Hand-over after the visit to a chain of hardware and rental shops in the United States.

They want a portable gasoline generator under their own label. Householders will run pumps, freezers and a furnace from it during outages. Contractors will run saws and a compressor. They plan 50,000 a year.

**Power**
- At least 5,500 W continuous, 120/240 V, in outdoor air up to 40 °C.
- 57 to 63 Hz at any steady load, from none to full.
- Outlets: two NEMA 5-20R duplex and one NEMA L14-30R, because customers already own the cords.
- At least 20 L of fuel on board, so that nobody refuels in the night.

**Size and handling**
- Stowed, at most 800 mm long, 750 mm wide and 720 mm high. It goes through garden gates and under the fitted shelf in the rental vans.
- At most 90 kg dry.
- One person moves it over gravel with a full tank, and lifts no more than 350 N.

**Use**
- It may stand in a shed for six months without any upkeep. One person must then be able to start it.
- Owners forget the oil. Low oil must not wreck the engine.
- It will stand on dry grass, so the exhaust must not throw sparks.
- Evaporation rules apply: the tank may not breathe straight into the open air.
- It gets rained on while parked.

**Cost**
- Factory cost of 380 USD or less, complete and tested. The buyer compares on price first, and will accept some vibration and noise for it.

Processes and suppliers are open. The outlet faces are the only fixed interface.

## Design

## What 5,500 W asks of the engine

The alternator must give 5,500 W. At 240 V that is 22.9 A, so a 23 A two-pole breaker guards it. If the alternator loses a fifth, the shaft must give 6.9 kW.

For 60 Hz there are two real choices: two poles at 3,600 rpm or four at 1,800. A four-stroke single at 3,600 rpm fires 30 times a second, so each cycle gives 230 J. A bore of 90 and a stroke of 66 make 420 cc, and 230 J from 420 cc is a mean pressure of 5.5 bar, which is modest. At 1,800 rpm the same pressure needs 840 cc. Rotor and stator already weigh 29 kg, and I plan 80 kg for the whole set. The 90 kg limit leaves 10 kg for doubling the engine, so two poles win.

The other load cases are:
- 80 kg plus 190 N of fuel, 975 N in all
- 350 N at the handle
- three times half that weight on each wheel at a kerb, about 1.5 kN
- a 300 N pull on a starting rope
- a firing pressure taken as 45 bar, which puts 29 kN on the piston

## A cylinder that lies down under the tank

The rotor sits directly on the crankshaft's taper, so there is no coupling. The crank axis is 254 mm above the floor. An upright cylinder would put the rocker cover's bolt 298 mm above that, at 552 mm. The tank's floor is at 466 mm and the frame's top at 640 mm. The tank and frame would rise by at least 86 mm to 726 mm, over the 720 mm limit.

I therefore lean the cylinder to 25 degrees above level. The crank moves 60 mm off the frame's middle to make room for the head, and the muffler fills the space beside the alternator. The muffler hangs on the engine unit and moves with it on the rubber mounts. A slotted shield covers its outer side, top and end, and 71 mm of air remains between the shield's screws and the tank.

## Starting by hand, and living with the shaking

An electric starter needs a battery, which runs down in a shed and adds mass and cost. I choose a rope starter. While the engine is cranked, a small lever on the camshaft holds the exhaust valve slightly open for part of each compression stroke. It flies out once the engine runs.

A balancer shaft would remove most of the shaking, but adds a shaft, gears and bearings. The price aim decides against it. The crank's counterweights balance the big end and 45% of the reciprocating mass, and four rubber mounts take the rest, an estimated 1.5 kN at running speed.

## Holding 60 Hz

Flyweights push the throttle shut against a spring. The spring's rate is 0.96 N/mm. Stretched by 42 mm it pulls 40 N with the throttle open. Shutting the throttle stretches it 5.3 mm more, to 45 N, while its lever shortens by 3%. Flyweight force grows with speed squared, so speed rises by √(45 × 0.97 / 40) = 1.04. Set to 59.5 Hz at full load, the set idles at about 62 Hz.

## Air, fuel and oil

A fan on the flywheel blows through a pressed shroud over the barrel's fins. A window in the shroud feeds a duct to the head, which lies beyond the barrel.

The tank is two drawn steel shells. About 10 L lies below the seam and 13 L between the seam and the foot of the filler neck. The fuel valve's spigot is 54 mm above the carburettor's inlet, so fuel falls by gravity without a pump. Vapour leaves through a float valve to a carbon canister, which the running engine draws clean. A float switch in the sump earths the ignition when oil runs low. A gauze in the tail pipe stops sparks.

## Frame, wheels and handle

The frame is two equal hoops of 28 x 1.5 mm tube, welded end to end under the set and tied by two top bars. One bent shape serves both halves.

The wheels are 250 mm across and stand outside the frame, which the 750 mm width allows. A through axle at their height would run into a rubber mount and the alternator's foot, so each wheel has its own 16 mm pin in a bracket over the bottom tube. At a kerb the pin sees 1,500 N × 40 mm / 387 mm³ = 155 MPa.

Level, the handle would make the set 1,016 mm long, so it folds down. In use it meets a stop in its brackets. Each arm of 25 x 1.5 mm tube sees at most 175 N × 330 mm / 614 mm³ = 94 MPa, against a yield of 235 MPa.

## Tools that 50,000 a year pays for

A die that costs 100,000 USD adds 2 USD to each set in the first year, so I design for dies.

- **Crankcase, cover and bearing carrier:** pressure die-cast aluminium. The crankcase is cast round a grooved iron liner. These need draft, and stock on machined faces.
- **Cylinder head:** gravity die-cast, with slides for ports and fins.
- **Brackets, shields and covers:** stamped or drawn sheet, with one thickness in each piece.
- **Gears, cam lobes and rockers:** sintered to shape, with ground bores.
- **Crankshaft and connecting rod:** forged, then machined where they run.
- **Hubs, fan, air cleaner and panel box:** injection moulded.

Welded steel pieces are powder coated, or painted where hot. Rubber plugs close the handle's upturned ends against rain.

## Bought units and wiring

Wound rotor and stator, regulator, carburettor, ignition coil, flyweight governor, starter, bearings, outlets, outlet covers and breakers are bought. Two 120 V windings in series give 240 V, with neutral at their junction, bonded to the frame. Each duplex outlet has its own 20 A breaker.

## Order of assembly

The frame is welded and coated first. The engine is closed round its crankshaft, then gets its head, flywheel, shroud, starter and air cleaner. Alternator and muffler follow.

The complete unit slides into the frame from the alternator's end, and the tank follows the same way. That is why the end rail there is bolted on afterwards; the other end uses the same piece. Panel, feet, wheels and handle come last, before a run at full load.

## Check against the brief

The model doesn't yet have the larger crankcase web and blend, or the two labels, called for below.

- **5,500 W at 40 °C:** missed, because the crankcase may crack under the firing load, as the weak spots below show. The heat is still to be tested. The alternator is rated for it, but cooling is marginal. I estimate a winding rise of 95 to 100 K against 105 K allowed, and the head has little to spare. The 23 A breaker must also hold 22.9 A in that heat, so its trip curve has to be checked at the panel's temperature and its rating chosen to suit.
- **57 to 63 Hz:** 59.5 to 62 Hz by the sum above; to be tested.
- **Outlets:** met, with two NEMA 5-20R duplex and one NEMA L14-30R.
- **20 L:** met, with about 23 L.
- **Stowed size:** met, at 716 x 658 x 640 mm over handle brackets, tyres and frame, against 800 x 750 x 720 mm.
- **90 kg dry:** not shown yet. The 80 kg is a plan; the masses of all pieces must be added up, with the larger web, and a set weighed.
- **350 N lift:** to be tested. With the dry centre of mass 235 mm ahead of the axle and the grip at 866 mm, it is (785 × 235 + 190 × 205) / 866 = 258 N. To be weighed, and wheeled over gravel.
- **Start after storage:** to be tested. There is no battery to keep, but fuel can go stale in the carburettor. A label at the fuel valve must therefore mark it as the everyday stop, and one at the switch must keep that for emergencies, so that the engine burns the carburettor empty; it runs on for a few minutes. The tank's fuel ages too, so the trial start needs fuel that has stood in it for six months.
- **Low oil, sparks, vapour:** each has its device; to be tested.
- **Rain:** to be tested. Coatings and plugs are provided. Water in an open outlet can give a shock, so each of the three has a gasketed cover whose flap springs shut, which adds to the cost. While a cord is plugged in, the flap stands open. Either the covers must change to a kind that closes over a plug, or the buyer must tell us that cords come out before parking.
- **380 USD:** not costed. Pieces, bought units, assembly and the test run must be priced before release. Rope start, no balancer, one hoop shape and die-made pieces serve it.

Weak spots remain. The crankcase may crack where the barrel's web meets a bolt boss: the estimated peak of 180 MPa is above the alloy's yield of about 160, so an endurance run must look there. Before the die is cut, the web and its blend into the boss must grow until the peak, worked out anew, lies below the alloy's fatigue strength; that adds a little mass. Rod and cap are bored apart, and the liner is honed before it is cast in. Both cost some roundness. Before release, the process must change: rod and cap bored as a bolted pair, and the liner honed in the cast crankcase.

design.py (build123d, millimetres) builds the pieces and their assembly, and ends with product, the parts list, where each made piece names the folder of its shop programs. Part 1 of 5:

FILE: design.py
"""Portable gasoline generator, 5,500 W: a 420 cc four-stroke engine and a two-pole alternator in a wheeled tube frame."""
from functools import cache
from math import acos, cos, degrees, hypot, pi, radians, sin, sqrt, tan

from build123d import *


CUT = Mode.SUBTRACT
PX, NX, PY, NY, PZ, NZ = (1, 0, 0), (-1, 0, 0), (0, 1, 0), (0, -1, 0), (0, 0, 1), (0, 0, -1)
PITCH = {4: 0.7, 5: 0.8, 6: 1, 8: 1.25, 10: 1.5}
CLEAR = {4: 4.5, 5: 5.5, 6: 6.6, 8: 9, 10: 11}
HEXAGON = {4: 7, 5: 8, 6: 10, 8: 13, 10: 16, 16: 24}
NUT_H, LOCK_NUT_H = {5: 4.7, 6: 5.2}, {6: 7, 8: 9.2, 16: 19.6}
WELD_NUT_W, WELD_NUT_H, WELD_NUT_HOLE, BLIND_DEEP = {6: 11, 8: 14}, {6: 5, 8: 6.5}, {6: 8, 8: 10.5}, 9  # DIN 929

# The engine is balanced by its crank's counterweights alone, without a balancer shaft
# Its pieces share one frame: X along the crankshaft, Z up the cylinder. Inner sizes
CRANK_X, CRANK_Y, CRANK_Z, LEAN = 100, 60, 254, 65
AXIS = Pos(CRANK_X, CRANK_Y, CRANK_Z)
ENGINE = AXIS * Rot(LEAN, 0, 0)
BORE, THROW, ROD, CROWN = 90, 33, 112, 29.5
WRIST_Z = THROW + ROD
DECK = WRIST_Z + CROWN + 0.5
LINER_D, LINER_FOOT, BARREL_R, FIN_Y, FIRST_FIN = 96, 67, 52.5, 82, 104
CRANKPIN_D, WRIST_D, JOURNAL_D, GEAR_SEAT_D, ROD_W, ROD_BOLT_Y, PIN_FILLET = 36, 20, 35, 40, 28, 25, 3
MAIN_D, MAIN_W, SEAL_D, SEAL_W = 72, 17, 52, 8  # bearing 6207, shaft seal 35 x 52 x 8
JOINT_X, GASKET_T, WALL, STOCK = -54, 0.5, 5, 0.8
COVER_X, COVER_FLOOR, CASE_END, BASE = JOINT_X - GASKET_T, -72, 62, 130
FRONT_SEAT, REAR_SEAT = 40, -70
MODULE, CRANK_TEETH, CAM_TEETH, GOVERNOR_TEETH, GEAR_X, GEAR_W = 2, 30, 60, 22, -68, 12
CAM_Y, CAM_Z, CAM_D, CAM_JOURNAL, CAM_BASE, CAM_NOSE, LIFT, LOBE_W = -72, 54, 18, 14, 13, 6, 6.5, 10
CAM_ANGLE = degrees(acos(CAM_Y / hypot(CAM_Y, CAM_Z)))
CAM_PHASE, CAM_OPEN = {-1: 125, 1: 235}, 66  # exhaust and intake lobes from top dead centre, and half of the angle that each lifts over
VALVE_X, VALVE_Y, VALVE_D, STEM_D, LASH = 19, -10, 30, 8, 0.1
TAPPET_D, TAPPET_L, PUSHROD_D, PUSHROD_L, SOCKET, BALL_D, BALL_PLAY = 10, 48, 6, 153, 5, 4.5, 0.15  # the ball is the adjuster's
HEAD_Z, HEAD_HALF, CHAMBER_D, ROOF, PORT_Z, PORT_D, FLOOR, RIM = DECK + 0.5, 62, 84, DECK + 10, 207, 24, 227, 256
SEAT_D, SEAT_H, THROAT_D, GUIDE_D, GUIDE_Z, GUIDE_L, SPRING_SEAT = 33, 6, 25, 13, 213, 27, 232  # the head grips each guide up to the spring's seat
PIVOT_Y, PIVOT_Z, PIVOT_D, ROCKER_W, POST_TOP = (VALVE_Y + CAM_Y) / 2, 268, 8, 12, 291
ARM = VALVE_Y - PIVOT_Y
VALVE_Z, VALVE_TIP, SPRING_L, SPRING_D, SPRING_WIRE = ROOF - 1.5, 264, 28, 22.4, 2.8
PLUG_Y, PLUG_SEAT, FLANGE_BOLT = 33, ROOF + 19, 23  # plug thread M14 x 1.25, 19 reach
FLYWHEEL_R, FLYWHEEL_X, FLYWHEEL_W, TAPER_D, TAPER, KEY_W = 100, 76, 32, 30, 5, 5
FLYWHEEL_FACE = FLYWHEEL_X + FLYWHEEL_W
SHROUD_X, SHROUD_H, SHROUD_R, SHROUD_T, COIL_X, DRIVE_TAPER_X, DRIVE_TIP = 66, 82, 117, 0.8, 88, -105, -145
SHROUD_BRIM, SHROUD_FACE = SHROUD_X + 2 * SHROUD_T, SHROUD_X + SHROUD_T + SHROUD_H  # the shroud lies on the back plate
STATOR_D, STATOR_X, STATOR_L, ROTOR_D, AIR_GAP = 204, -140, 150, 120, 0.6
CARRIER_X, CARRIER_END, TIE_SEAT, END_BEARING_X = STATOR_X - STATOR_L + 6, -344, -302, -339
MOUNT_Y, FRONT_MOUNT, REAR_MOUNT, LUG_T = 130, 74, -315, 5.5


def polar(r, angle):
    return r * cos(radians(angle)), r * sin(radians(angle))


def level(y, z):
    """A place given level with the floor, in the engine's frame."""
    c, s = polar(1, LEAN)
    return y * c + z * s, z * c - y * s


CASE_CORNERS = [(*level(y, z), r) for y, z, r in ((120, -117, 14), (120, -56, 14), (84, -38, 14), (84, 84, 80), (-26, 84, 60), (-153, 4, 30), (-153, -117, 66))]
CASE_BOLTS = [level(*p) for p in ((123, -92), (87, -16), (55, 68), (-28, 83), (-155, -6), (-145, -89), (-40, -120))]
DOWELS, DOWEL_D, DOWEL_PLAY, CASE_BOSS = [CASE_BOLTS[1], CASE_BOLTS[5]], 10, 0.03, 19  # the play is in the cover
HEAD_BOLTS = [(x, y) for x in (-36, 36) for y in (-44, 44)]
ANCHOR_AT = polar(139, 112)
SHROUD_BOLTS = [level(*p) for p in (polar(131, 55), ANCHOR_AT, polar(131, 212), polar(131, 320))]
COIL_BOLTS = [(-27, 118), (27, 118)]
TIE_BOLTS = [level(*polar(108, a)) for a in range(0, 360, 90)]
FAN_BOLTS = [polar(48, a) for a in (60, 180, 300)]
RECOIL_ANGLES = (30, 150, 270)
RECOIL_BOLTS = [level(*polar(96, a)) for a in RECOIL_ANGLES]
END_COVER_HOLES = [(-24, 0), (24, 0)]
END_COVER_SCREWS = [level(*p) for p in END_COVER_HOLES]
REGULATOR_SCREWS = [level(y, -76) for y in (-28, 28)]
TERMINAL_SCREWS = [level(-72, z) for z in (-24, 24)]
LUG_AT = (-118, 41)
BRUSH_SCREW, EARTH_SCREW, MUFFLER_LUG = level(0, 74), level(72, 0), level(*LUG_AT)
GOVERNOR_ANGLE, GOVERNOR_X, GOVERNOR_Y, GOVERNOR_SEAT, GOVERNOR_ARM_Z, BUSH_SEAT = 57, -41, 6, 86, 134, 10
GOVERNOR_AT = polar(MODULE * (CRANK_TEETH + GOVERNOR_TEETH) / 2, GOVERNOR_ANGLE)
OIL_LEVEL, FILLER_AT = -75, (0, 12, -112)  # 1.1 L; the filler's neck points up and outward
OIL_SWITCH_AT, DRAIN_AT = level(97, OIL_LEVEL - 7), level(78, -102)
UP, DOWN = (0, *level(0, 1)), (0, *level(0, -1))

FIT, PRESS, HOT_PRESS = 0.04, 0.06, 0.09  # running clearance, interference, and interference in hot aluminium; all on the shaft
TIGHT = 0.03  # off a bore that grips a bought part
# The flywheel's bearing is tight on the shaft (k5) and is pushed into the case (J7); the other is tight in the cover and slides onto the shaft (g6)
MAIN_SEAT, MAIN_BORE, REAR_JOURNAL, END_FLOAT = JOURNAL_D + 0.01, MAIN_D - 0.01, JOURNAL_D - 0.02, 0.3
_, PORT_Y, PORT_UP = (Rot(LEAN, 0, 0) * Pos(0, VALVE_Y, PORT_Z)).position
GOVERNOR_ARM, GOVERNOR_LEVER, GOVERNOR_SWING, THROTTLE_ARM = 148, 36, 8.5, polar(17, 140)  # the swing shuts the throttle by 80 degrees
THROTTLE_X = GOVERNOR_X + GOVERNOR_ARM - THROTTLE_ARM[0]
INSULATOR_L, CARB_X, CHOKE_X, AIR_X = 33, 96, 145, 162

# Frame and running gear
TUBE_D, TUBE_WALL, BEND_R, POST_X, POST_Y, LOW_Z, TOP_Z = 28, 1.5, 62, 325, 245, 102, 626
TUBE_R, BAR_D, BAR_Y, BAR_SHORT = TUBE_D / 2, 25, 112, 8
RAIL_Z, RAIL_H, RAIL_T, RAIL_OUT = 498, 40, 2, 5
TAB_T, TAB_HOLE = 3, 17
TAB_REACH = TUBE_R + TAB_HOLE
MEMBER_TOP, MEMBER_H, MEMBER_T, MEMBER_XS, MOUNT_H = 104, 16, 2, (CRANK_X + FRONT_MOUNT, CRANK_X + REAR_MOUNT), 20
FOOT_Y, FOOT_W, FOOT_D, FOOT_T, FOOT_BOLT, PAD_H = 200, 46, 40, 2.5, 39, 22
AXLE_X, WHEEL_R, WHEEL_W, RIM_R, HUB_OUT, HUB_IN, AXLE_D, AXLE_L, BRACKET_T = -205, 125, 54, 95, 17, -37, 16, 102, 3
WHEEL_Y = POST_Y + TUBE_R + BRACKET_T + 3 + 0.2 - HUB_IN  # outside the bracket and a washer
HANDLE_Z, HANDLE_L, HANDLE_D, HANDLE_R, HANDLE_TIP, GRIP_L = 440, 330, 25, 55, 14, 220
CLEVIS_W, CLEVIS_T, CLEVIS_R, PIVOT_BOLT_D, PIVOT_BOLT_L, PIVOT_THREAD = 33, 4, 3.2, 10, 32, 8
CLEVIS_Y = POST_Y - TUBE_R - CLEVIS_T - CLEVIS_W / 2
HANDLE_X, HANDLE_Y, STOP_Z, BUFFER_H, BUFFER_NECK = POST_X + 6, CLEVIS_Y - WELD_NUT_H[8] / 2, 230, 3.5, 6
CANISTER_X, CANISTER_Z, CANISTER_BOLTS = 97, 160, [(92, 152), (130, 152)]

# Tank
TANK_Z, TANK_T, TANK_L, TANK_W, TANK_H, TANK_WALL_H, TANK_DEEP, POCKET = 522, 1, 580, 416, 81, 48, 55, 10
TANK_BOLTS = [(x, y) for x in (-292, 292) for y in (-208, 208)]
CUSHION_T, SLEEVE_D, SPIGOT_D = 3, 10, 6
NECK_X, NECK_D, NECK_H, GAUGE_X, GAUGE_SCREW, OUTLET_AT, VENT_AT = 85, 60, 17, -170, 34, (232, -25), (205, -140)  # outlet and vent
OUTLET_H, OUTLET_PILOT, NECK_PILOT, NECK_DIP = 8, 14, 54.8, 12  # the neck dips into the tank, which keeps air above the fuel

# Muffler and its shield
MUFFLER_Y, MUFFLER_Z, MUFFLER_W, MUFFLER_H, MUFFLER_T, MUFFLER_XS, CAP_H, PIPE_D = -146, 280, 110, 170, 1.2, (-282, -68), 16, 28
OUTLET_Y, OUTLET_Z, STANDOFF, SHIELD_T, SHIELD_R = -158, 310, 25, 1, 7
SHIELD_XS, SHIELD_Y, SHIELD_BACK = (MUFFLER_XS[0] - STANDOFF, -54), MUFFLER_Y - MUFFLER_W / 2 - STANDOFF, -80
SHIELD_FOOT, SHIELD_TOP = 182, MUFFLER_Z + MUFFLER_H / 2 + STANDOFF
SIDE_SCREWS, TOP_SCREWS, END_SCREW_Z = (-265, -180, -95), (-262, -105), 208
FLANGE_T, EXHAUST_GASKET_T = 4, 1

# Air cleaner
AIR_Y, AIR_Z, AIR_W, AIR_H, AIR_WALL, CASE_DEEP, LID_DEEP = -156, 257, 126, 262, 2.5, 26, 20
FOAM_T, FOAM_SQUEEZED, LIMITER_D = 12, 8.5, 8
STAY_T, STAY_AT, STAY_BOSS_L = 2, [(0, -114), (46, -114)], 12  # the bracket's screws, from the case's middle

# Control panel
PANEL_Z, PANEL_L, PANEL_H, PANEL_T, PANEL_BOLT_Z, BOX_L, BOX_H, BOX_DEEP = 390, 616, 170, 1, 62, 524, 134, 62
PANEL_Y = POST_Y + TAB_T
SWITCH_AT, METER_AT, BREAKER_AT, EARTH_AT, LOCKING_AT = (-210, 15), (-140, 15), (-65, 10), (-110, -40), (15, 0)
DUPLEX_AT, RESET_AT = [(100, 0), (200, 0)], [(150, 24), (150, -24)]
BOX_SCREWS = [(x, y) for x in (-BOX_L / 2 - 7, BOX_L / 2 + 7) for y in (-35, 35)]


# Outlines and features that many pieces use
def rounded(corners):
    """A polygon of corners (u, v) or (u, v, radius)."""
    with BuildSketch() as s:
        Polygon(*[c[:2] for c in corners], align=None)
        for u, v, r in (c for c in corners if len(c) > 2 and c[2] > 0):
            fillet(s.vertices().sort_by_distance((u, v, 0))[0], r)
    return s.sketch


def slab(u0, u1, v0, v1, r=0):
    return rounded([(u0, v0, r), (u1, v0, r), (u1, v1, r), (u0, v1, r)])


def discs(d, *spots):
    with BuildSketch() as s, Locations(*spots or [(0, 0)]):
        Circle(d / 2)
    return s.sketch


def slots(width, *runs):
    """Round-ended bars, each from one centre to another."""
    with BuildSketch() as s:
        for a, b in runs:
            SlotCenterPoint((Vector(a) + Vector(b)) / 2, b, width)
    return s.sketch


def inset(outline, by):
    return Face(outline.faces()[0].outer_wire().offset_2d(-by, kind=Kind.INTERSECTION)) if by else outline


def drawn_out(outline, start, end, draft=0, plane=Plane.XY):
    """Solids from the outline at start to end, along the plane's normal; they narrow by the draft."""
    base, way, solids = plane.offset(start), plane.z_dir * (1 if end > start else -1), []
    for face in outline.faces():
        solid = Solid.extrude(base.location * face, plane.z_dir * (end - start))
        walls = [f for f in solid.faces() if abs(f.normal_at().dot(way)) < 0.5]
        solids.append(solid.draft(walls, Plane(base.origin, z_dir=way), draft) if draft else solid)
    return solids


def along_x(outline, start, end, draft=0, mode=Mode.ADD):
    add(drawn_out(outline, start, end, draft, Plane.YZ), mode=mode)


def along_y(outline, start, end, draft=0, mode=Mode.ADD):
    add(drawn_out(outline, -start, -end, draft, Plane.XZ), mode=mode)


def along_z(outline, start, end, draft=0, mode=Mode.ADD):
    add(drawn_out(outline, start, end, draft), mode=mode)


def both_ways(outline, half, draft=1, mode=Mode.ADD):
    """Drafted to both sides of the parting at X = 0."""
    along_x(outline, 0, half, draft, mode)
    along_x(outline, 0, -half, draft, mode)


def turned(profile):
    """Corners (r, z) or (r, z, radius), revolved about Z."""
    return Solid.revolve(Plane.XZ.location * rounded(profile).face(), 360, Axis.Z)


def spun(profile, at=Location(), mode=Mode.ADD):
    add(at * turned(profile), mode=mode)


def aim(at, way, x=None):
    return Plane(at, x_dir=x, z_dir=way).location


ON_X = aim((0, 0, 0), PX, PY)


def lead_in(d, at, way):
    """A cone that is cast at the mouth of a bore, and stays as its chamfer."""
    spun([(0, 0), (d / 2 + 0.9, 0), (d / 2 - 0.9, 3), (0, 3)], aim(at, way), CUT)


def plain(at, along, d, depth):
    return {"at": at, "along": along, "d": d, "depth": depth}


def spot_faced(at, along, d, depth):
    return plain(at, along, d, depth) | {"angle": 180}


def reamed(at, along, d, depth):
    return plain(at, along, round(d - 0.3, 1), depth + 1) | {"ream": d}


def tapped(at, along, m, depth, pitch=None):
    pitch = pitch or PITCH[m]
    return plain(at, along, round(m - pitch + 0.01, 1), depth + 3 * pitch) | {"tap": m, "tap_depth": depth, "pitch": pitch}


def drill(holes):
    tools = []
    for h in holes:
        r, deep, wide = h["d"] / 2, h["depth"], h.get("tap") or h.get("ream")
        point, step = 0 if "angle" in h else r / tan(radians(59)), h.get("tap_depth", deep - 0.6)
        mouth = [(wide / 2, 0), (wide / 2, step), (r, step)] if wide else [(r, 0)]
        tools.append(aim(h["at"], h["along"]) * turned([(0, 0), *mouth, (r, deep), (0, deep + point)]))
    add(tools, mode=CUT)


def threads(holes):
    return [{"male": False, "d": h["tap"], "pitch": h["pitch"], "from": h["at"], "to": Vector(h["at"]) + Vector(h["along"]) * h["tap_depth"]} for h in holes if "tap" in h]


def ring(outside, inside, length):
    with BuildPart() as p:
        spun([(inside / 2, 0), (outside / 2, 0), (outside / 2, length), (inside / 2, length)])
    return p.part


def cup(outline, height, slope, top_r, root_r, t, reach=25):
    """One face of a drawn shell on its flange: the outer one for t = 0, the inner one for the sheet's thickness."""
    box, lean = outline.bounding_box(), tan(radians(slope))
    with BuildPart() as p:
        along_z(inset(outline, t / cos(radians(slope)) - t * lean), -t, height - t, slope)
        fillet(p.edges().group_by(Axis.Z)[-1], top_r - t)
        along_z(slab(box.min.X - reach, box.max.X + reach, box.min.Y - reach, box.max.Y + reach), -t, -20)
        if root_r:
            fillet(p.faces().filter_by(Plane.XY).sort_by(Axis.Z)[1].inner_wires()[0].edges(), root_r + t)
    return p.part


def pressing(form, t, trim, floor=-19):
    """The sheet between a form's two faces, trimmed to an outline."""
    add(form(0))
    add(form(t), mode=CUT)
    along_z(trim, floor, 200, mode=Mode.INTERSECT)


def bent(points, t, r):
    """The section of a bent sheet, from the corners of its middle line; r is the inside radius."""
    with BuildSketch() as s:
        with BuildLine():
            FilletPolyline(*points, radius=r + t / 2)
        trace(line_width=t)
    return s.sketch


def tube(points, radius, d, wall=0):
    with BuildLine() as path:
        FilletPolyline(*points, radius=radius)
    with BuildSketch(Plane(points[0], z_dir=path.line % 0)) as section:
        Circle(d / 2)
        if wall:
            Circle(d / 2 - wall, mode=CUT)
    add(Solid.sweep(section.sketch.face(), path.wire()))


def gear(teeth, backlash=0.15):
    """Involute teeth of 20 degrees, one of them on the first axis."""
    pitch = MODULE * teeth / 2
    base, root, tip = pitch * cos(radians(20)), pitch - 1.25 * MODULE, pitch + MODULE
    involute = lambda r: tan(acos(min(base / r, 1))) - acos(min(base / r, 1))
    half = lambda r: degrees((pi * MODULE - backlash) / 4 / pitch + involute(pitch) - involute(r))
    radii, step = (root + 0.5, pitch, tip), 360 / teeth
    with BuildSketch() as s:
        with BuildLine():
            for a in (k * step for k in range(teeth)):
                ThreePointArc(*[polar(r, a - half(r)) for r in radii])
                Line(polar(tip, a - half(tip)), polar(tip, a + half(tip)))
                ThreePointArc(*[polar(r, a + half(r)) for r in radii[::-1]])
                ThreePointArc(polar(radii[0], a + half(radii[0])), polar(root, a + step / 2), polar(radii[0], a + step - half(radii[0])))
        make_face()
    return s.sketch


# Engine: castings
@cache
def case_outline(by=0, notched=False):
    """The crankcase seen along the crankshaft; behind the gears it is notched round the cylinder."""
    with BuildSketch() as s:
        add(rounded(CASE_CORNERS))
        if notched:
            add(rounded([(150, 69), (150, 200), (-200, 200), (-200, 87), (-57, 87), (-42, 69)]), mode=CUT)
    return inset(s.sketch, by)


def levelled(outline):
    return Rot(0, 0, -LEAN) * outline


def bore_core():
    """The slide that carries the liner, and forms the pushrod tunnel and the holes in the deck."""
    top = DECK + STOCK
    with BuildPart() as p:
        along_z(discs(LINER_D + 0.2), top, DECK, 5)
        along_z(discs(BORE), DECK, LINER_FOOT)
        along_z(discs(BORE - 0.6), LINER_FOOT, LINER_FOOT - 8, 1)
        along_z(slab(-25, 25, CAM_Y - 7, CAM_Y + 7, 6), top, TUNNEL_FOOT, 0.5)
        along_z(discs(TAPPET_D - 1, *TAPPETS) + slab(-10, 10, CAM_Y - 6, CAM_Y + 6, 3), TUNNEL_FOOT, 76, 1)
        along_z(discs(8, *HEAD_BOLTS) + discs(6.4, *[(x * 2 / 3, y * 1.1) for x, y in HEAD_BOLTS]), top, DECK - 24, 0.5)
    return p.part


def filler_core():
    return aim(FILLER_AT, NY) * turned([(0, -200), (9, -200), (9, 0), (8.5, 19), (0, 19)])


RIB_T, RIB_R, RIB_ANGLES = 6, 100, (50, 70, 90, 110, 130, 240, 270, 300)


def barrel_foot():
    """It leads the firing load into the case: the barrel widens, and a web ties it to the nearest cover bolt"""
    with BuildPart() as p:
        spun([(0, 45), (BARREL_R + 5.5, 45), (BARREL_R + 2, FIRST_FIN), (0, FIRST_FIN)])
        along_x(slots(WALL, ((62, 68), (40, FIRST_FIN - 1))), 0, JOINT_X, 1)
        along_x(slab(-80, 80, 40, 110), JOINT_X + 2, CASE_END, mode=Mode.INTERSECT)
    return p.part


def bearing_ribs():
    """They tie the boss of the flywheel's bearing to the walls, and slope away from crank web and piston"""
    with BuildPart() as p:
        along_x(slots(RIB_T, *[(polar(38, a), polar(RIB_R, a)) for a in RIB_ANGLES]), CASE_END - 4, FRONT_SEAT, 2)
        along_x(case_outline(3, True), CASE_END, FRONT_SEAT, mode=Mode.INTERSECT)
        spun([(0, FRONT_SEAT + 0.5), (41, FRONT_SEAT + 0.5), (54, FRONT_SEAT + 7, 15), (70, FRONT_SEAT + 7), (RIB_R, CASE_END - 4), (0, CASE_END - 4)], ON_X, Mode.INTERSECT)
    return p.part


TAPPETS, TUNNEL_FOOT = [(s * VALVE_X, CAM_Y) for s in (-1, 1)], 102
CASE_FACE_HOLES = [*[reamed((JOINT_X, *p), PX, DOWEL_D - TIGHT, 4) for p in DOWELS], *[tapped((JOINT_X, *p), PX, 8, 20) for p in CASE_BOLTS]]
CASE_DECK_HOLES = [*[tapped((*p, DECK), NZ, 10, 22) for p in HEAD_BOLTS], *[reamed((*p, TUNNEL_FOOT), NZ, TAPPET_D, 24) for p in TAPPETS]]
CASE_FRONT_HOLES = [*[tapped((SHROUD_X, *p), NX, 6, 13) for p in SHROUD_BOLTS], *[tapped((COIL_X, *p), NX, 6, 13) for p in COIL_BOLTS]]
FILLER_HOLES = [tapped(FILLER_AT, NY, 20, 23, 1.5)]
CASE_TOP_HOLES = [spot_faced((GOVERNOR_X, *level(GOVERNOR_Y, GOVERNOR_SEAT + 2)), DOWN, 15, 2), reamed((GOVERNOR_X, *level(GOVERNOR_Y, GOVERNOR_SEAT)), DOWN, BUSH_SEAT, 9)]


LUG_MILL = 10
LUG_RUNS = [[level(s * y, LUG_T + LUG_MILL / 2 - BASE) for y in (MOUNT_Y + 24, MOUNT_Y - 8.5)] for s in (-1, 1)]  # the seats of the mount nuts


def mount_holes(x):
    return [plain((x, *level(y, -BASE)), UP, CLEAR[8], LUG_T + 1) for y in (-MOUNT_Y, MOUNT_Y)]

def feet(start, end, top):
    """Two L-shaped feet for the rubber mounts, with stock on their soles."""
    for s in (-1, 1):
        corners = [(109, top), (109, -BASE - 1.2, 4), (MOUNT_Y + 16, -BASE - 1.2), (MOUNT_Y + 16, LUG_T + 1 - BASE), (115.5, LUG_T + 1 - BASE, 2), (115.5, top)]
        along_x(levelled(rounded([(s * y, *rest) for y, *rest in corners[::-s]])), start, end, 0.5)

@cache
def crankcase_casting():
    face, top = JOINT_X - STOCK, DECK + STOCK
    with BuildPart() as p:
        along_x(case_outline(), 0, face, 1)
        along_x(case_outline(), 0, 2.5, 1)
        along_x(case_outline(0, True), 0, CASE_END, 1)
        along_x(discs(CASE_BOSS, *CASE_BOLTS), 0, face, 1)
        along_x(levelled(slab(GOVERNOR_Y - 9, GOVERNOR_Y + 9, 76, GOVERNOR_SEAT + 1.2)), 0, face + 4, 0.5)
        along_x(discs(16, *SHROUD_BOLTS[:2]), 0, SHROUD_X, 1)
        along_x(slots(5, *zip([level(30, 70), level(-8, 78)], SHROUD_BOLTS)), 0, CASE_END - 6, 1)
        along_x(discs(14, *SHROUD_BOLTS[2:]) + discs(62), CASE_END - 1, SHROUD_X, 2)
        feet(0, FRONT_MOUNT + 16, -108)
        spun([(0, 0), (13.5, 0), (14.5, 16), (0, 16)], aim(FILLER_AT, NY))
        add(barrel_foot())
        along_x(case_outline(WALL), face, -2, 1, CUT)
        # Cylinder, pushrod tunnel, deck and cooling fins
        along_z(discs(2 * BARREL_R), LINER_FOOT - 6, DECK - 2)
        both_ways(slab(CAM_Y - 11.5, CAM_Y + 11.5, 76, DECK - 2), 29)
        for x, y in HEAD_BOLTS:
            along_z(discs(18, (x, y)), DECK - 29, DECK - 2)
        for s in (-1, 1):
            both_ways(slab(s * 38, s * 53.6, DECK - 30, DECK - 2), 36)
        both_ways(slab(CAM_Y - 16, FIN_Y, DECK - 4.5, top + 2), 53)
        for z, reach in zip(range(FIRST_FIN, 165, 14), (0, 0, 0, CAM_Y, CAM_Y - 18)):
            along_x(slab(CAM_Y - 18, FIN_Y, z - 2, z + 2), 0, CASE_END - 2, 1)
            along_x(slab(reach, FIN_Y, z - 2, z + 2), 0, face + 2, 1)
        along_x(discs(12, *COIL_BOLTS), 36, COIL_X, 0.5)
        along_x(case_outline(WALL, True), face, CASE_END - 4.5, 1, CUT)
        # Bearing bosses and cored holes
        along_x(discs(82) + discs(24, (CAM_Y, CAM_Z)), CASE_END - 2, FRONT_SEAT, 2)
        along_x(discs(13, *SHROUD_BOLTS[2:]), CASE_END - 2, SHROUD_X - 20, 2)
        add(bearing_ribs())
        along_x(discs(MAIN_D - 1), FRONT_SEAT, FRONT_SEAT + MAIN_W - 0.5, 1.5, CUT)
        along_x(discs(SEAL_D - 1), FRONT_SEAT + MAIN_W - 0.5, SHROUD_X, 1.5, CUT)
        along_x(discs(CAM_JOURNAL - 1, (CAM_Y, CAM_Z)), FRONT_SEAT, CASE_END - 5, 1.5, CUT)
        along_x(discs(6.4, *CASE_BOLTS), face, face + 23, 0.6, CUT)
        along_x(discs(11, *CASE_BOLTS[:4], *CASE_BOLTS[5:]) - case_outline(-0.1), 0, -25, 1, CUT)
        along_x(discs(8.5, *SHROUD_BOLTS[:2]), 0, SHROUD_X - 14, 1, CUT)
        along_x(discs(4.8, *SHROUD_BOLTS), SHROUD_X, SHROUD_X - 14, 1, CUT)
        along_z(slab(-70, 70, -100, 90), top, top + 5, mode=CUT)
        lead_in(MAIN_D, (FRONT_SEAT, 0, 0), PX)
        lead_in(SEAL_D, (SHROUD_X, 0, 0), NX)
        add([bore_core(), filler_core()], mode=CUT)
        add(Pos(0, 0, LINER_FOOT) * make_liner(), mode=CUT)
    return p.part


def make_crankcase():
    with BuildPart() as p:
        add(crankcase_casting())
        along_x(slab(-200, 200, -200, 200), JOINT_X, JOINT_X - 5, mode=CUT)
        along_z(slab(-70, 70, -100, 90), DECK, DECK + 5, mode=CUT)
        along_x(levelled(slab(-150, 150, -BASE - 10, -BASE)), -5, 100, mode=CUT)
        along_z(discs(BORE), DECK, LINER_FOOT - 8, mode=CUT)
        along_x(discs(MAIN_BORE) + discs(CAM_JOURNAL, (CAM_Y, CAM_Z)), FRONT_SEAT, FRONT_SEAT + MAIN_W, mode=CUT)
        along_x(discs(SEAL_D), FRONT_SEAT, SHROUD_X, mode=CUT)
        along_x(slots(LUG_MILL, *LUG_RUNS), SHROUD_X - 2, 100, mode=CUT)
        drill(CASE_FACE_HOLES + CASE_DECK_HOLES + CASE_FRONT_HOLES + CASE_TOP_HOLES + FILLER_HOLES + mount_holes(FRONT_MOUNT))
    return p.part


def make_head():
    with BuildPart() as p:
        add(head_casting())
        along_z(slab(-80, 80, -110, 90), HEAD_Z, HEAD_Z - 5, mode=CUT)
        along_z(discs(SEAT_D, *VALVES), ROOF, ROOF + SEAT_H, mode=CUT)
        for d, z, spots in HEAD_SEATS.values():
            along_z(discs(d, *spots), z, z + 2, mode=CUT)
        for s in (-1, 1):
            along_x(slab(-110, 90, HEAD_Z, FLOOR), s * HEAD_HALF, s * 70, mode=CUT)
        drill(HEAD_DECK_HOLES + HEAD_TOP_HOLES + PORT_HOLES[-1] + PORT_HOLES[1] + HEAD_JIG_HOLES)
    return p.part


def hexagon(across, r):
    return rounded([(*polar(across / sqrt(3), a), r) for a in range(0, 360, 60)])


VALVES = [(s * VALVE_X, VALVE_Y) for s in (-1, 1)]
BOLT_SEAT, BAFFLE_SEAT, BAFFLE_SCREWS, RISER_AT = FLOOR - 0.5, FLOOR + 7, [(-45, 70), (45, 70)], (0, VALVE_Y - 3)
HEAD_SEATS = {"riser's stub": (39, SPRING_SEAT, [RISER_AT]), "spring seats": (25, SPRING_SEAT, VALVES), "bolt seats": (26, BOLT_SEAT, HEAD_BOLTS), "plug seat": (25, PLUG_SEAT, [(0, PLUG_Y)])}
HEAD_DECK_HOLES = [
    *[plain((*p, HEAD_Z), PZ, CLEAR[10], FLOOR + 1 - HEAD_Z) for p in HEAD_BOLTS], *[reamed((*p, GUIDE_Z), PZ, GUIDE_D, SPRING_SEAT + 2 - GUIDE_Z) for p in VALVES],
    *[plain((*p, FLOOR - 8), PZ, PUSHROD_D + 2, 9) for p in TAPPETS], plain((0, CAM_Y, FLOOR - 8), PZ, 12, 9), tapped((0, PLUG_Y, ROOF), PZ, 14, 23, 1.25)]
HEAD_TOP_HOLES = [tapped((0, PIVOT_Y, POST_TOP), NZ, 6, 12.5), *[tapped((*p, BAFFLE_SEAT), NZ, 5, 13) for p in BAFFLE_SCREWS]]
PORT_HOLES = {s: [tapped((s * HEAD_HALF, VALVE_Y + y, PORT_Z), (-s, 0, 0), m, 16) for y in (-FLANGE_BOLT, FLANGE_BOLT)] for s, m in ((-1, 8), (1, 6))}
HEAD_JIG_HOLES = [reamed((-15, PIVOT_Y, PIVOT_Z), PX, PIVOT_D, 30)]
HEAD_FINS, HEAD_TUNNEL = (188, 200, 212), (-26, 26, CAM_Y - 8, CAM_Y + 14)


def head_lower_core():
    """The slide that forms the combustion chamber, the throats and the pushrod tunnel."""
    with BuildPart() as p:
        along_z(discs(CHAMBER_D), HEAD_Z - STOCK, ROOF, 5)
        for at in VALVES:
            spun([(0, 0), (SEAT_D / 2 + 0.6, 0), (SEAT_D / 2 - 0.6, 2), (SEAT_D / 2 - 0.8, SEAT_H - STOCK), (0, SEAT_H - STOCK)], Pos(*at, ROOF))
        along_z(discs(THROAT_D, *VALVES), ROOF, GUIDE_Z, 1.5)
        along_z(slab(*HEAD_TUNNEL, 7), HEAD_Z - STOCK, FLOOR - 6, 1.5)
    return p.part


def head_upper_cores():
    """The plug's well, and pockets that thin the metal under the rocker post."""
    pockets = slots(8, *[((s * 18, PIVOT_Y - 7), (s * 18, PIVOT_Y + 7)) for s in (-1, 1)])
    return drawn_out(discs(31, (0, PLUG_Y)), FLOOR, PLUG_SEAT + STOCK, 2) + drawn_out(pockets, FLOOR, PORT_Z - 6, 1.5)


def port_core(s):
    """Its roof slopes down to the boss of the valve guide."""
    with BuildPart() as p:
        along_x(discs(PORT_D, (VALVE_Y, PORT_Z)), s * (HEAD_HALF + STOCK), s * VALVE_X, 1.5)
        along_y(rounded([(0, GUIDE_Z - 0.5), (s * 30, GUIDE_Z + 0.8), (s * 46, FLOOR - 5), (0, FLOOR - 5)]), -30, 10, mode=CUT)
    return p.part


@cache
def head_casting():
    foot, top = HEAD_Z - STOCK, FLOOR - 3
    with BuildPart() as p:
        both_ways(slab(-100, FIN_Y, FLOOR - 5, FLOOR + 2), HEAD_HALF - 1)
        for z in HEAD_FINS:
            both_ways(slab(-100, FIN_Y, z - 2.6, z + 2.6), HEAD_HALF - 3)
        along_z(rounded([(-63, -102, 35), (63, -102, 35), (63, 90), (-63, 90)]), ROOF, FLOOR + 5, mode=Mode.INTERSECT)
        both_ways(slab(CAM_Y - 16, 57, foot - 2, HEAD_FINS[0]), 53)
        # Pushrod tunnel, bolts, ports and plug; the fan's air passes over the chamber between ports and plug
        both_ways(slab(CAM_Y - 13, -50, ROOF, top), 31)
        both_ways(slab(-54, VALVE_Y, ROOF, top) + slab(PLUG_Y - 11, 54, ROOF, top), 45)
        both_ways(slab(VALVE_Y - 20, VALVE_Y + 20, ROOF - 2, top) + slab(VALVE_Y - FLANGE_BOLT - 9, VALVE_Y + FLANGE_BOLT + 13, HEAD_FINS[1] - 2, FLOOR + 2), HEAD_HALF + STOCK)
        along_z(slab(-80, 80, -110, 90), FLOOR, FLOOR + 5, mode=CUT)
        along_z(slab(-80, 80, -110, 90), foot, foot - 5, mode=CUT)
        # Rocker box, the springs' pad, the post for the rocker shaft and the bosses of the air baffle
        along_z(Pos(0, PIVOT_Y) * hexagon(108, 22), FLOOR, RIM, 1.5)
        along_z(Pos(0, PIVOT_Y) * hexagon(97, 17), RIM, FLOOR, 2, CUT)
        along_z((slab(-60, 60, VALVE_Y - 18, 20) + slab(-13, 13, PIVOT_Y, VALVE_Y)) & Pos(0, PIVOT_Y) * hexagon(102, 20), FLOOR, SPRING_SEAT + STOCK, 3)
        along_z(slab(-13, 13, PIVOT_Y - 8, PIVOT_Y + 8, 4), FLOOR, POST_TOP, 1)
        along_z(discs(12, *BAFFLE_SCREWS), FLOOR, BAFFLE_SEAT, 3)
        add([head_lower_core(), *head_upper_cores()], mode=CUT)
        add([port_core(-1), port_core(1)], mode=CUT)
    return p.part


def crank_webs():
    """The counterweights balance the big end and 45 % of what reciprocates. The rear web leaves room for the governor."""
    side = [(WEB_R + 8, -WEB_R - 8), (WEB_R + 8, -2), (WEB_EYE + 1, 6, 12), (WEB_EYE, THROW + WEB_EYE, WEB_EYE - 0.5)]
    with BuildSketch() as outline:
        add(rounded([*side, *[(-y, *rest) for y, *rest in side[::-1]]]))
        add(slab(-80, 80, -80, 10) - discs(2 * WEB_R), mode=CUT)
        add(rounded([(0, THROW - WEB_SWING), (-40, THROW - WEB_SWING + 4.5), (0, -80), (40, THROW - WEB_SWING + 4.5)]), mode=CUT)
        fillet([v for v in outline.vertices() if abs(v.X) > WEB_R - 2 and v.Y > -10], 5)
    with BuildPart() as p:
        for s, outside in ((-1, [(WEB_X, -64)]), (1, [(FRONT_SEAT - 2, -64), (FRONT_SEAT - 2, 0)])):
            section = rounded([(s * x, z) for x, z in [(WEB_GAP, -64), *outside, (WEB_X, 14), (WEB_GAP + 8, 60), (WEB_GAP, 60)][::s]])
            for y in (-WEB_R - 1, WEB_R + 1):
                along_y(section, 0, y, 3.1)
            r = FORGED_R[s]
            spun([(0, s * 20), (r + 12, s * 20), (r + 12, s * (WEB_X - 6)), (r, s * (WEB_X + 2), WEB_BLEND), (r, s * (WEB_X + 6)), (0, s * (WEB_X + 6))], ON_X)
        along_x(outline.sketch, -45, 45, mode=Mode.INTERSECT)
    return p.part


WEB_R, WEB_EYE, WEB_GAP, WEB_X, SHOULDER_D, NUT_THREAD, FRONT_TIP = 58, 23.5, ROD_W / 2 + 1, 33, 44, 16, 133
FORGED_R, WEB_BLEND = {1: 22.5, -1: 23.5}, 6  # the two shoulders as forged, and their blend into the webs
WEB_SWING = 90  # about the pin, which is turned between the webs
CRANK_FRONT = [(SHOULDER_D / 2 + 1, FRONT_SEAT), (MAIN_SEAT / 2, FRONT_SEAT), (MAIN_SEAT / 2, FLYWHEEL_X - 6), (TAPER_D / 2, FLYWHEEL_X - 2), (TAPER_D / 2, FLYWHEEL_X),
               (TAPER_D / 2 - 15 / TAPER, FLYWHEEL_X + 30), (NUT_THREAD / 2, FLYWHEEL_X + 30), (NUT_THREAD / 2, FRONT_TIP - 1), (NUT_THREAD / 2 - 1, FRONT_TIP)]
CRANK_REAR = [(SHOULDER_D / 2, -WEB_X - 8), (SHOULDER_D / 2, GEAR_X + GEAR_W), ((GEAR_SEAT_D + PRESS) / 2, GEAR_X + GEAR_W), ((GEAR_SEAT_D + PRESS) / 2, REAR_SEAT + END_FLOAT),
              (REAR_JOURNAL / 2, REAR_SEAT + END_FLOAT), (REAR_JOURNAL / 2, DRIVE_TAPER_X + 4), (TAPER_D / 2, DRIVE_TAPER_X), (TAPER_D / 2 - 20 / TAPER, DRIVE_TIP)]
PIN_R, PIN_HALF, KEY_X, KEY_L, KEY_FLOOR = (CRANKPIN_D - FIT) / 2, ROD_W / 2 + 0.25, FLYWHEEL_X + 15, 18, 10.5
TIMING_KEY_W, TIMING_KEY_L, KEY_SUNK, KEY_PROUD, GEAR_MIDDLE = 3, 8, 1.8, 1.4, GEAR_X + GEAR_W / 2  # DIN 6885: the keys that set the valve timing
ROTOR_THREAD = [tapped((DRIVE_TIP, 0, 0), PX, 10, 26, 1.25)]


def crank_forging():
    with BuildPart() as p:
        add(crank_webs())
        spun([(0, 20), (FORGED_R[1], 20), (FORGED_R[1], 41), (19, 44), (19, 72), (13.5, 107), (9.5, 110), (9.5, FRONT_TIP + 1), (0, FRONT_TIP + 3.9)], ON_X)
        spun([(0, -20), (FORGED_R[-1], -20), (FORGED_R[-1], -57), (21.5, -59), (21.5, -71), (19, -73), (19, -102), (12.5, DRIVE_TIP - 0.5), (0, DRIVE_TIP - 3.9)], ON_X)
        spun([(0, -20), (23, -20), (23, -PIN_HALF + 0.3), (19.5, -10.5), (19.5, 10.5), (23, PIN_HALF - 0.3), (23, 20), (0, 20)], Pos(0, 0, THROW) * ON_X)
    return p.part


def make_crankshaft():
    with BuildPart() as p:
        add(crank_forging())
        for end in (CRANK_FRONT, CRANK_REAR):
            far = end[-1][1] * 1.1
            spun([*end, (0, end[-1][1]), (0, far), (30, far), (30, end[0][1])], ON_X, CUT)
        spun([(PIN_R, -PIN_HALF, PIN_FILLET), (30, -PIN_HALF), (30, PIN_HALF), (PIN_R, PIN_HALF, PIN_FILLET)], Pos(0, 0, THROW) * ON_X, CUT)
        along_z(key_outline(KEY_W, KEY_L, KEY_X), KEY_FLOOR, 20, mode=CUT)
        along_z(key_outline(TIMING_KEY_W, TIMING_KEY_L, GEAR_MIDDLE), GEAR_SEAT_D / 2 - KEY_SUNK, 25, mode=CUT)
        drill(ROTOR_THREAD)
    return p.part


def key_outline(width, length, x=0):
    return slots(width, ((x - (length - width) / 2, 0), (x + (length - width) / 2, 0)))


def keyed_bore(d, stock, angle=0):
    return discs(d - stock) + Rot(0, 0, angle) * slab(0, d / 2 + KEY_PROUD, -TIMING_KEY_W / 2 - 0.02, TIMING_KEY_W / 2 + 0.02, 0.2)


SKIRT, LAND_D, LAND_Z, RING_Z, RING_W, GROOVE_D, WRIST_L, CLIP_T = 22, BORE - 0.6, 11.5, (23, 18.25, 13.5), 2, 82, 68, 1
SKIRT_TAPER = [((BORE - 0.14) / 2, -SKIRT), ((BORE - 0.32) / 2, LAND_Z)]  # the top of the skirt runs hotter
CLIP_GROOVE, CLIP_X, CLIP_W = WRIST_D + 1, WRIST_L / 2 + 0.2, CLIP_T + 0.1
PISTON_DRAINS = [plain((*polar(GROOVE_D / 2, a), RING_Z[2] + RING_W / 2), (*polar(-1, a), 0), 1.5, 6) for a in (60, 120, 240, 300)]  # behind the oil ring


def piston_casting():
    with BuildPart() as p:
        spun([(0, -SKIRT), (BORE / 2 + 1.8, -SKIRT), (BORE / 2 + 0.8, CROWN + STOCK), (0, CROWN + STOCK)])
        with BuildPart(mode=CUT):
            spun([(0, -SKIRT), (41.5, -SKIRT), (40.5, 0), (36.5, 8), (36, CROWN - 6, 5), (0, CROWN - 6)])
            for s in (-1, 1):
                along_z(slab(s * 11.5, s * 50, -15, 15, 4), CROWN, -15, 1.5, CUT)
    return p.part


def make_piston():
    with BuildPart() as p:
        add(piston_casting())
        spun([(0, -SKIRT), *SKIRT_TAPER, (LAND_D / 2, LAND_Z), (LAND_D / 2, CROWN), (0, CROWN)], mode=Mode.INTERSECT)
        for z in RING_Z:
            add(Pos(0, 0, z) * ring(BORE + 1, GROOVE_D, RING_W), mode=CUT)
        along_x(discs(WRIST_D), -BORE, BORE, mode=CUT)
        for s in (-1, 1):
            along_x(discs(CLIP_GROOVE), s * CLIP_X, s * (CLIP_X + CLIP_W), mode=CUT)
        drill(PISTON_DRAINS)
    return p.part


BELL_D, BELL_END, COVER_CAM_DEEP = 214, STATOR_X - 6, 15
GOVERNOR_PIN = level(*GOVERNOR_AT)
COVER_FACE_HOLES = [*[reamed((COVER_X, *p), NX, DOWEL_D + DOWEL_PLAY, 7) for p in DOWELS], reamed((REAR_SEAT, *GOVERNOR_PIN), NX, 6 - TIGHT, 10)]
COVER_BELL_HOLES = [*[tapped((BELL_END, *p), PX, 6, 16) for p in TIE_BOLTS], tapped((COVER_FLOOR - 16, *OIL_SWITCH_AT), PX, 20, 19, 1.5), tapped((COVER_FLOOR - 16, *DRAIN_AT), PX, 10, 19)]

@cache
def cover_casting():
    face, floor, bosses = COVER_X + STOCK, COVER_FLOOR, discs(CASE_BOSS, *CASE_BOLTS)
    with BuildPart() as p:
        for outline in (case_outline(), bosses):
            along_x(outline, floor, face, 1)
            along_x(outline, floor, floor - 4, 1)
        along_x(case_outline(WALL), face, floor, 1, CUT)
        # Bell for the stator, with its air slots and the bosses of the tie bolts
        along_x(discs(BELL_D), floor, BELL_END, 0.7)
        along_x(discs(17.4, *TIE_BOLTS), floor, BELL_END, 0.7)
        along_x(discs(STATOR_D - 1), BELL_END, STATOR_X - 0.5, 2, CUT)
        along_x(discs(STATOR_D - 4), STATOR_X - 0.5, floor - 4, 0.7, CUT)
        for angle in (a for a in range(0, 360, 10) if 10 < a % 90 < 80):
            along_x(Rot(0, 0, angle - LEAN) * slab(96, 112, -4.5, 4.5), BELL_END, BELL_END + 42, 1.5, CUT)
        # Bosses of the bearings, the oil switch and the drain
        inner = discs(82) + discs(CAM_JOURNAL + 7.4, (CAM_Y, CAM_Z)) + discs(13, GOVERNOR_PIN)
        along_x(inner, floor, REAR_SEAT, 3)
        along_x(inner + Rot(0, 0, CAM_ANGLE) * slab(90, 102, -7, 7), floor, REAR_SEAT - MAIN_W - 3, 1.5)
        along_x(discs(62), REAR_SEAT - MAIN_W - 3, REAR_SEAT - MAIN_W - SEAL_W - 2, 2)
        along_x(discs(28, OIL_SWITCH_AT) + discs(19, DRAIN_AT), floor, floor - 16, 2)
        along_x(discs(MAIN_D - 1), REAR_SEAT, REAR_SEAT - MAIN_W + 0.5, 1.5, CUT)
        along_x(discs(SEAL_D - 1), REAR_SEAT - MAIN_W + 0.5, REAR_SEAT - MAIN_W - SEAL_W - 2, 1.5, CUT)
        along_x(discs(CAM_JOURNAL - 1, (CAM_Y, CAM_Z)) + discs(5.2, GOVERNOR_PIN), REAR_SEAT, REAR_SEAT - COVER_CAM_DEEP, 1.5, CUT)
        along_x(discs(3.6, polar(102, CAM_ANGLE)), REAR_SEAT, floor - 9, 1.5, CUT)
        along_x(discs(9.6, *CASE_BOLTS), face, floor - 4, 1, CUT)
        along_x(discs(11, *TIE_BOLTS), face, BELL_END + 22, 0.7, CUT)
        along_x(discs(4.8, *TIE_BOLTS), BELL_END, BELL_END + 14.5, 1, CUT)
        along_x(discs(18, OIL_SWITCH_AT) + discs(8, DRAIN_AT), floor - 16, floor, 1.5, CUT)
        lead_in(MAIN_D, (REAR_SEAT, 0, 0), NX)
        lead_in(SEAL_D, (REAR_SEAT - MAIN_W - SEAL_W - 2, 0, 0), PX)
    return p.part


def make_crankcase_cover():
    with BuildPart() as p:
        add(cover_casting())
        along_x(slab(-200, 200, -200, 200), COVER_X, COVER_X + 5, mode=CUT)
        along_x(discs(STATOR_D), BELL_END, STATOR_X, mode=CUT)
        along_x(discs(MAIN_D - TIGHT), REAR_SEAT, REAR_SEAT - MAIN_W, mode=CUT)
        along_x(discs(SEAL_D), REAR_SEAT, -110, mode=CUT)
        along_x(discs(CAM_JOURNAL, (CAM_Y, CAM_Z)), REAR_SEAT, REAR_SEAT - COVER_CAM_DEEP, mode=CUT)
        drill(COVER_FACE_HOLES + COVER_BELL_HOLES)
    return p.part


END_BEARING_D, END_BEARING_W, CARRIER_EYE, END_COVER_H, END_COVER_T = 47, 14, 35, 46, 0.8  # bearing 6204
END_BEARING_SEAT = END_BEARING_D - 0.01  # J7: the ring can creep along as the shaft warms
POST_END, CARRIER_SCREWS = CARRIER_END - END_COVER_H + END_COVER_T + 2, [*REGULATOR_SCREWS, *TERMINAL_SCREWS, BRUSH_SCREW, EARTH_SCREW]
CARRIER_HOLES = [*[tapped((CARRIER_END, *p), PX, 5, 12) for p in CARRIER_SCREWS], *[tapped((POST_END, *p), PX, 5, 13) for p in END_COVER_SCREWS], tapped((CARRIER_X - 12, *MUFFLER_LUG), PX, 8, 15)]


@cache
def carrier_casting():
    rim, floor, seat = CARRIER_X, CARRIER_END + 4, STATOR_X - STATOR_L
    with BuildPart() as p:
        along_x(discs(BELL_D), rim, rim - 10, 1.5)
        along_x(discs(192), rim - 10, CARRIER_END, 1.5)
        along_x(discs(15, *TIE_BOLTS), rim, TIE_SEAT, 1.5)
        along_x(slots(9, (Vector(MUFFLER_LUG) * 0.8, MUFFLER_LUG)), rim, rim - 5, 1.5)
        along_x(discs(18, MUFFLER_LUG), rim, rim - 12, 1.5)
        feet(rim, REAR_MOUNT - 16, -100)
        for s in (-1, 1):
            along_x(levelled(rounded([(s * 20, -98), (s * 112, -122), (s * 112, -100), (s * 98, -20)][::s])), rim, rim - 4.5, 1.5)
            along_x(levelled(slots(5, ((s * 66, -61), (s * 112, -102)))), rim, REAR_MOUNT - 12, 1)
        along_x(discs(STATOR_D - 1), rim, seat + 0.5, 2, CUT)
        along_x(discs(184), seat + 0.5, floor, 1.5, CUT)
        along_x(discs(58), floor, END_BEARING_X + END_BEARING_W, 2)
        along_x(discs(11, *CARRIER_SCREWS), floor, floor + 5, 3)
        along_x(discs(10.2, *END_COVER_SCREWS), CARRIER_END, POST_END, 0.6)
        along_x(discs(END_BEARING_D - 1), END_BEARING_X + END_BEARING_W, floor, 1.5, CUT)
        # Air windows, the brushes' window and cored holes
        along_x(discs(CARRIER_EYE - 1) + levelled(discs(36, *[polar(58, a) for a in range(45, 360, 90)]) + slab(-11, 11, 32, 66, 3)), floor, CARRIER_END, 3, CUT)
        along_x(discs(7.4, *TIE_BOLTS) + discs(6.4, MUFFLER_LUG), rim, TIE_SEAT, 1, CUT)
        along_x(discs(3.9, *CARRIER_SCREWS), floor + 5, CARRIER_END, 1.5, CUT)
        along_x(discs(3.7, *END_COVER_SCREWS), POST_END, POST_END + 10, 1, CUT)
    return p.part


def make_bearing_carrier():
    with BuildPart() as p:
        add(carrier_casting())
        along_x(discs(STATOR_D), CARRIER_X, STATOR_X - STATOR_L, mode=CUT)
        along_x(discs(END_BEARING_SEAT), END_BEARING_X + END_BEARING_W, CARRIER_END + 4, mode=CUT)
        along_x(discs(CARRIER_EYE), CARRIER_X, CARRIER_END, mode=CUT)
        along_x(levelled(slab(-150, 150, -BASE - 10, -BASE)), CARRIER_X, CARRIER_END, mode=CUT)
        along_x(slots(LUG_MILL, *LUG_RUNS), CARRIER_X, CARRIER_END, mode=CUT)
        drill(CARRIER_HOLES + mount_holes(REAR_MOUNT))
    return p.part


# Engine: moving pieces
ROD_HALF, CAP_SEAT, SMALL_END_W = 33, 15, 22
BIG_END_BOLTS = [(0, y, 0) for y in (-ROD_BOLT_Y, ROD_BOLT_Y)]  # a hollow dowel round each bolt finds the cap's place
ROD_HOLES = [*[reamed(at, PZ, DOWEL_D - TIGHT, 4) for at in BIG_END_BOLTS], *[tapped(at, PZ, 8, 27) for at in BIG_END_BOLTS]]
ROD_OIL_HOLES = [plain((0, 0, ROD + 16), NZ, 3, 8), *[plain((0, *polar(35, a)), (0, *polar(-1, a)), 3, 19) for a in (60, 120)]]
CAP_DOWEL_HOLES = [reamed(at, NZ, DOWEL_D, 7) for at in BIG_END_BOLTS]
CAP_HOLES = [*[hole for _, y, _ in BIG_END_BOLTS for hole in (spot_faced((0, y, -CAP_SEAT - 8), PZ, 14, 8), plain((0, y, -CAP_SEAT), PZ, 8.4, CAP_SEAT - 5))], plain((0, 0, -25), PZ, 4, 9)]


def big_end_chamfers():
    """Forged; they clear the fillets of the crank pin."""
    for s in (-1, 1):
        spun([(0, 0), (CRANKPIN_D / 2 + 2.6, 0), (CRANKPIN_D / 2 - 2.4, 5), (0, 5)], aim((s * ROD_W / 2, 0, 0), (-s, 0, 0)), CUT)


def rod_forging():
    with BuildPart() as p:
        both_ways(rounded([(-ROD_HALF, -1.5, 2), (ROD_HALF, -1.5, 2), (ROD_HALF, 24, 5), (-ROD_HALF, 24, 5)]) - discs(CRANKPIN_D - 4), ROD_W / 2, 3.5)
        both_ways(rounded([(-24, 22), (24, 22), (12, 34, 20), (9, ROD), (-9, ROD), (-12, 34, 20)]), 8, 3.5)
        both_ways(discs(32, (0, ROD)), SMALL_END_W / 2, 3.5)
        for s in (-1, 1):
            along_x(slots(11, ((0, 40), (0, ROD - 25))), s * 8, s * 2.5, 7, CUT)
        big_end_chamfers()
    return p.part


def make_connecting_rod():
    with BuildPart() as p:
        add(rod_forging())
        along_x(slab(-40, 40, -5, 0) + discs(CRANKPIN_D) + discs(WRIST_D, (0, ROD)), -20, 20, mode=CUT)
        drill(ROD_HOLES + ROD_OIL_HOLES)
    return p.part


def cap_forging():
    with BuildPart() as p:
        both_ways(rounded([(-ROD_HALF, 1.5, 2), (-ROD_HALF, -CAP_SEAT - 1.5, 4), (-19, -CAP_SEAT - 1.5, 2), (-10, -25, 12), (10, -25, 12), (19, -CAP_SEAT - 1.5, 2), (ROD_HALF, -CAP_SEAT - 1.5, 4), (ROD_HALF, 1.5, 2)]) - discs(CRANKPIN_D - 4), ROD_W / 2, 3.5)
        both_ways(slots(7, ((-30, -6), (-50, -18))), 2.5, 3.5)  # the dipper points down, and reaches 11 into the oil
        big_end_chamfers()
    return p.part


def make_rod_cap():
    with BuildPart() as p:
        add(cap_forging())
        along_x(slab(-40, 40, 0, 5) + discs(CRANKPIN_D), -20, 20, mode=CUT)
        drill(CAP_DOWEL_HOLES + CAP_HOLES)
    return p.part


LINER_GROOVES, LINER_GROOVE_W, LINER_GROOVE_D = range(9, 100, 14), 6, LINER_D - 1.4


def make_liner():
    """It is cast into the crankcase, whose metal shrinks onto it and keys into its grooves."""
    with BuildPart() as p:
        add(ring(LINER_D, BORE, DECK - LINER_FOOT))
        for z in LINER_GROOVES:
            along_z(discs(LINER_D + 1) - discs(LINER_GROOVE_D), z, z + LINER_GROOVE_W, mode=CUT)
    return p.part


WRIST_BORE = 13


def make_piston_pin():
    return ring(WRIST_D - FIT, WRIST_BORE, WRIST_L)


def meshing(driver_angle, toward, teeth):
    """The angle at which a gear stands in mesh with the crank gear."""
    return toward + 180 + 180 / teeth - (driver_angle - toward) * CRANK_TEETH / teeth


# The camshaft's pieces have their keys on X. The two gears' timing marks, small holes, face each other at top dead centre
KEY_PHASE, MARK_D, CAM_GEAR_SEAT, CAM_PRESS = sum(CAM_PHASE.values()) / 2, 2.5, 16, 0.04
COLLAR_X, COLLAR_D = -36, 35
CAM_KEYS = [(-VALVE_X, CAM_D), (VALVE_X, CAM_D), (COLLAR_X, CAM_D), (GEAR_MIDDLE, CAM_GEAR_SEAT)]

# Compression release: a lever lies on the camshaft, and its round tip lifts the exhaust valve by 1 from 130 to 35 degrees before top dead centre.
# From 900 rpm of the engine its arm swings out against the spring, and by 2,000 it has turned the tip's flat to the tappet
RELEASE_PHASE, RELEASE_D, RELEASE_ARM, RELEASE_FLAT, RELEASE_REST, RELEASE_SWING, RELEASE_HOOK = 318, 5, 32, 0.6, -100, 85, 16
RELEASE_TURN, RELEASE_X, RELEASE_TIP = Rot(0, 0, KEY_PHASE - RELEASE_PHASE), GEAR_X + GEAR_W + RELEASE_D / 2 + 0.3, -VALVE_X - LOBE_W / 2 - 0.3
RELEASE_AT, RELEASE_POST, RELEASE_POST_D = Vector((CAM_D + RELEASE_D) / 2 + 0.05, 0), Vector(-24, -19), 3
RELEASE_PATH = [(0, 0, RELEASE_TIP), (0, 0, RELEASE_X), (RELEASE_ARM, 0, RELEASE_X), (RELEASE_ARM, 0, RELEASE_X - 10)]
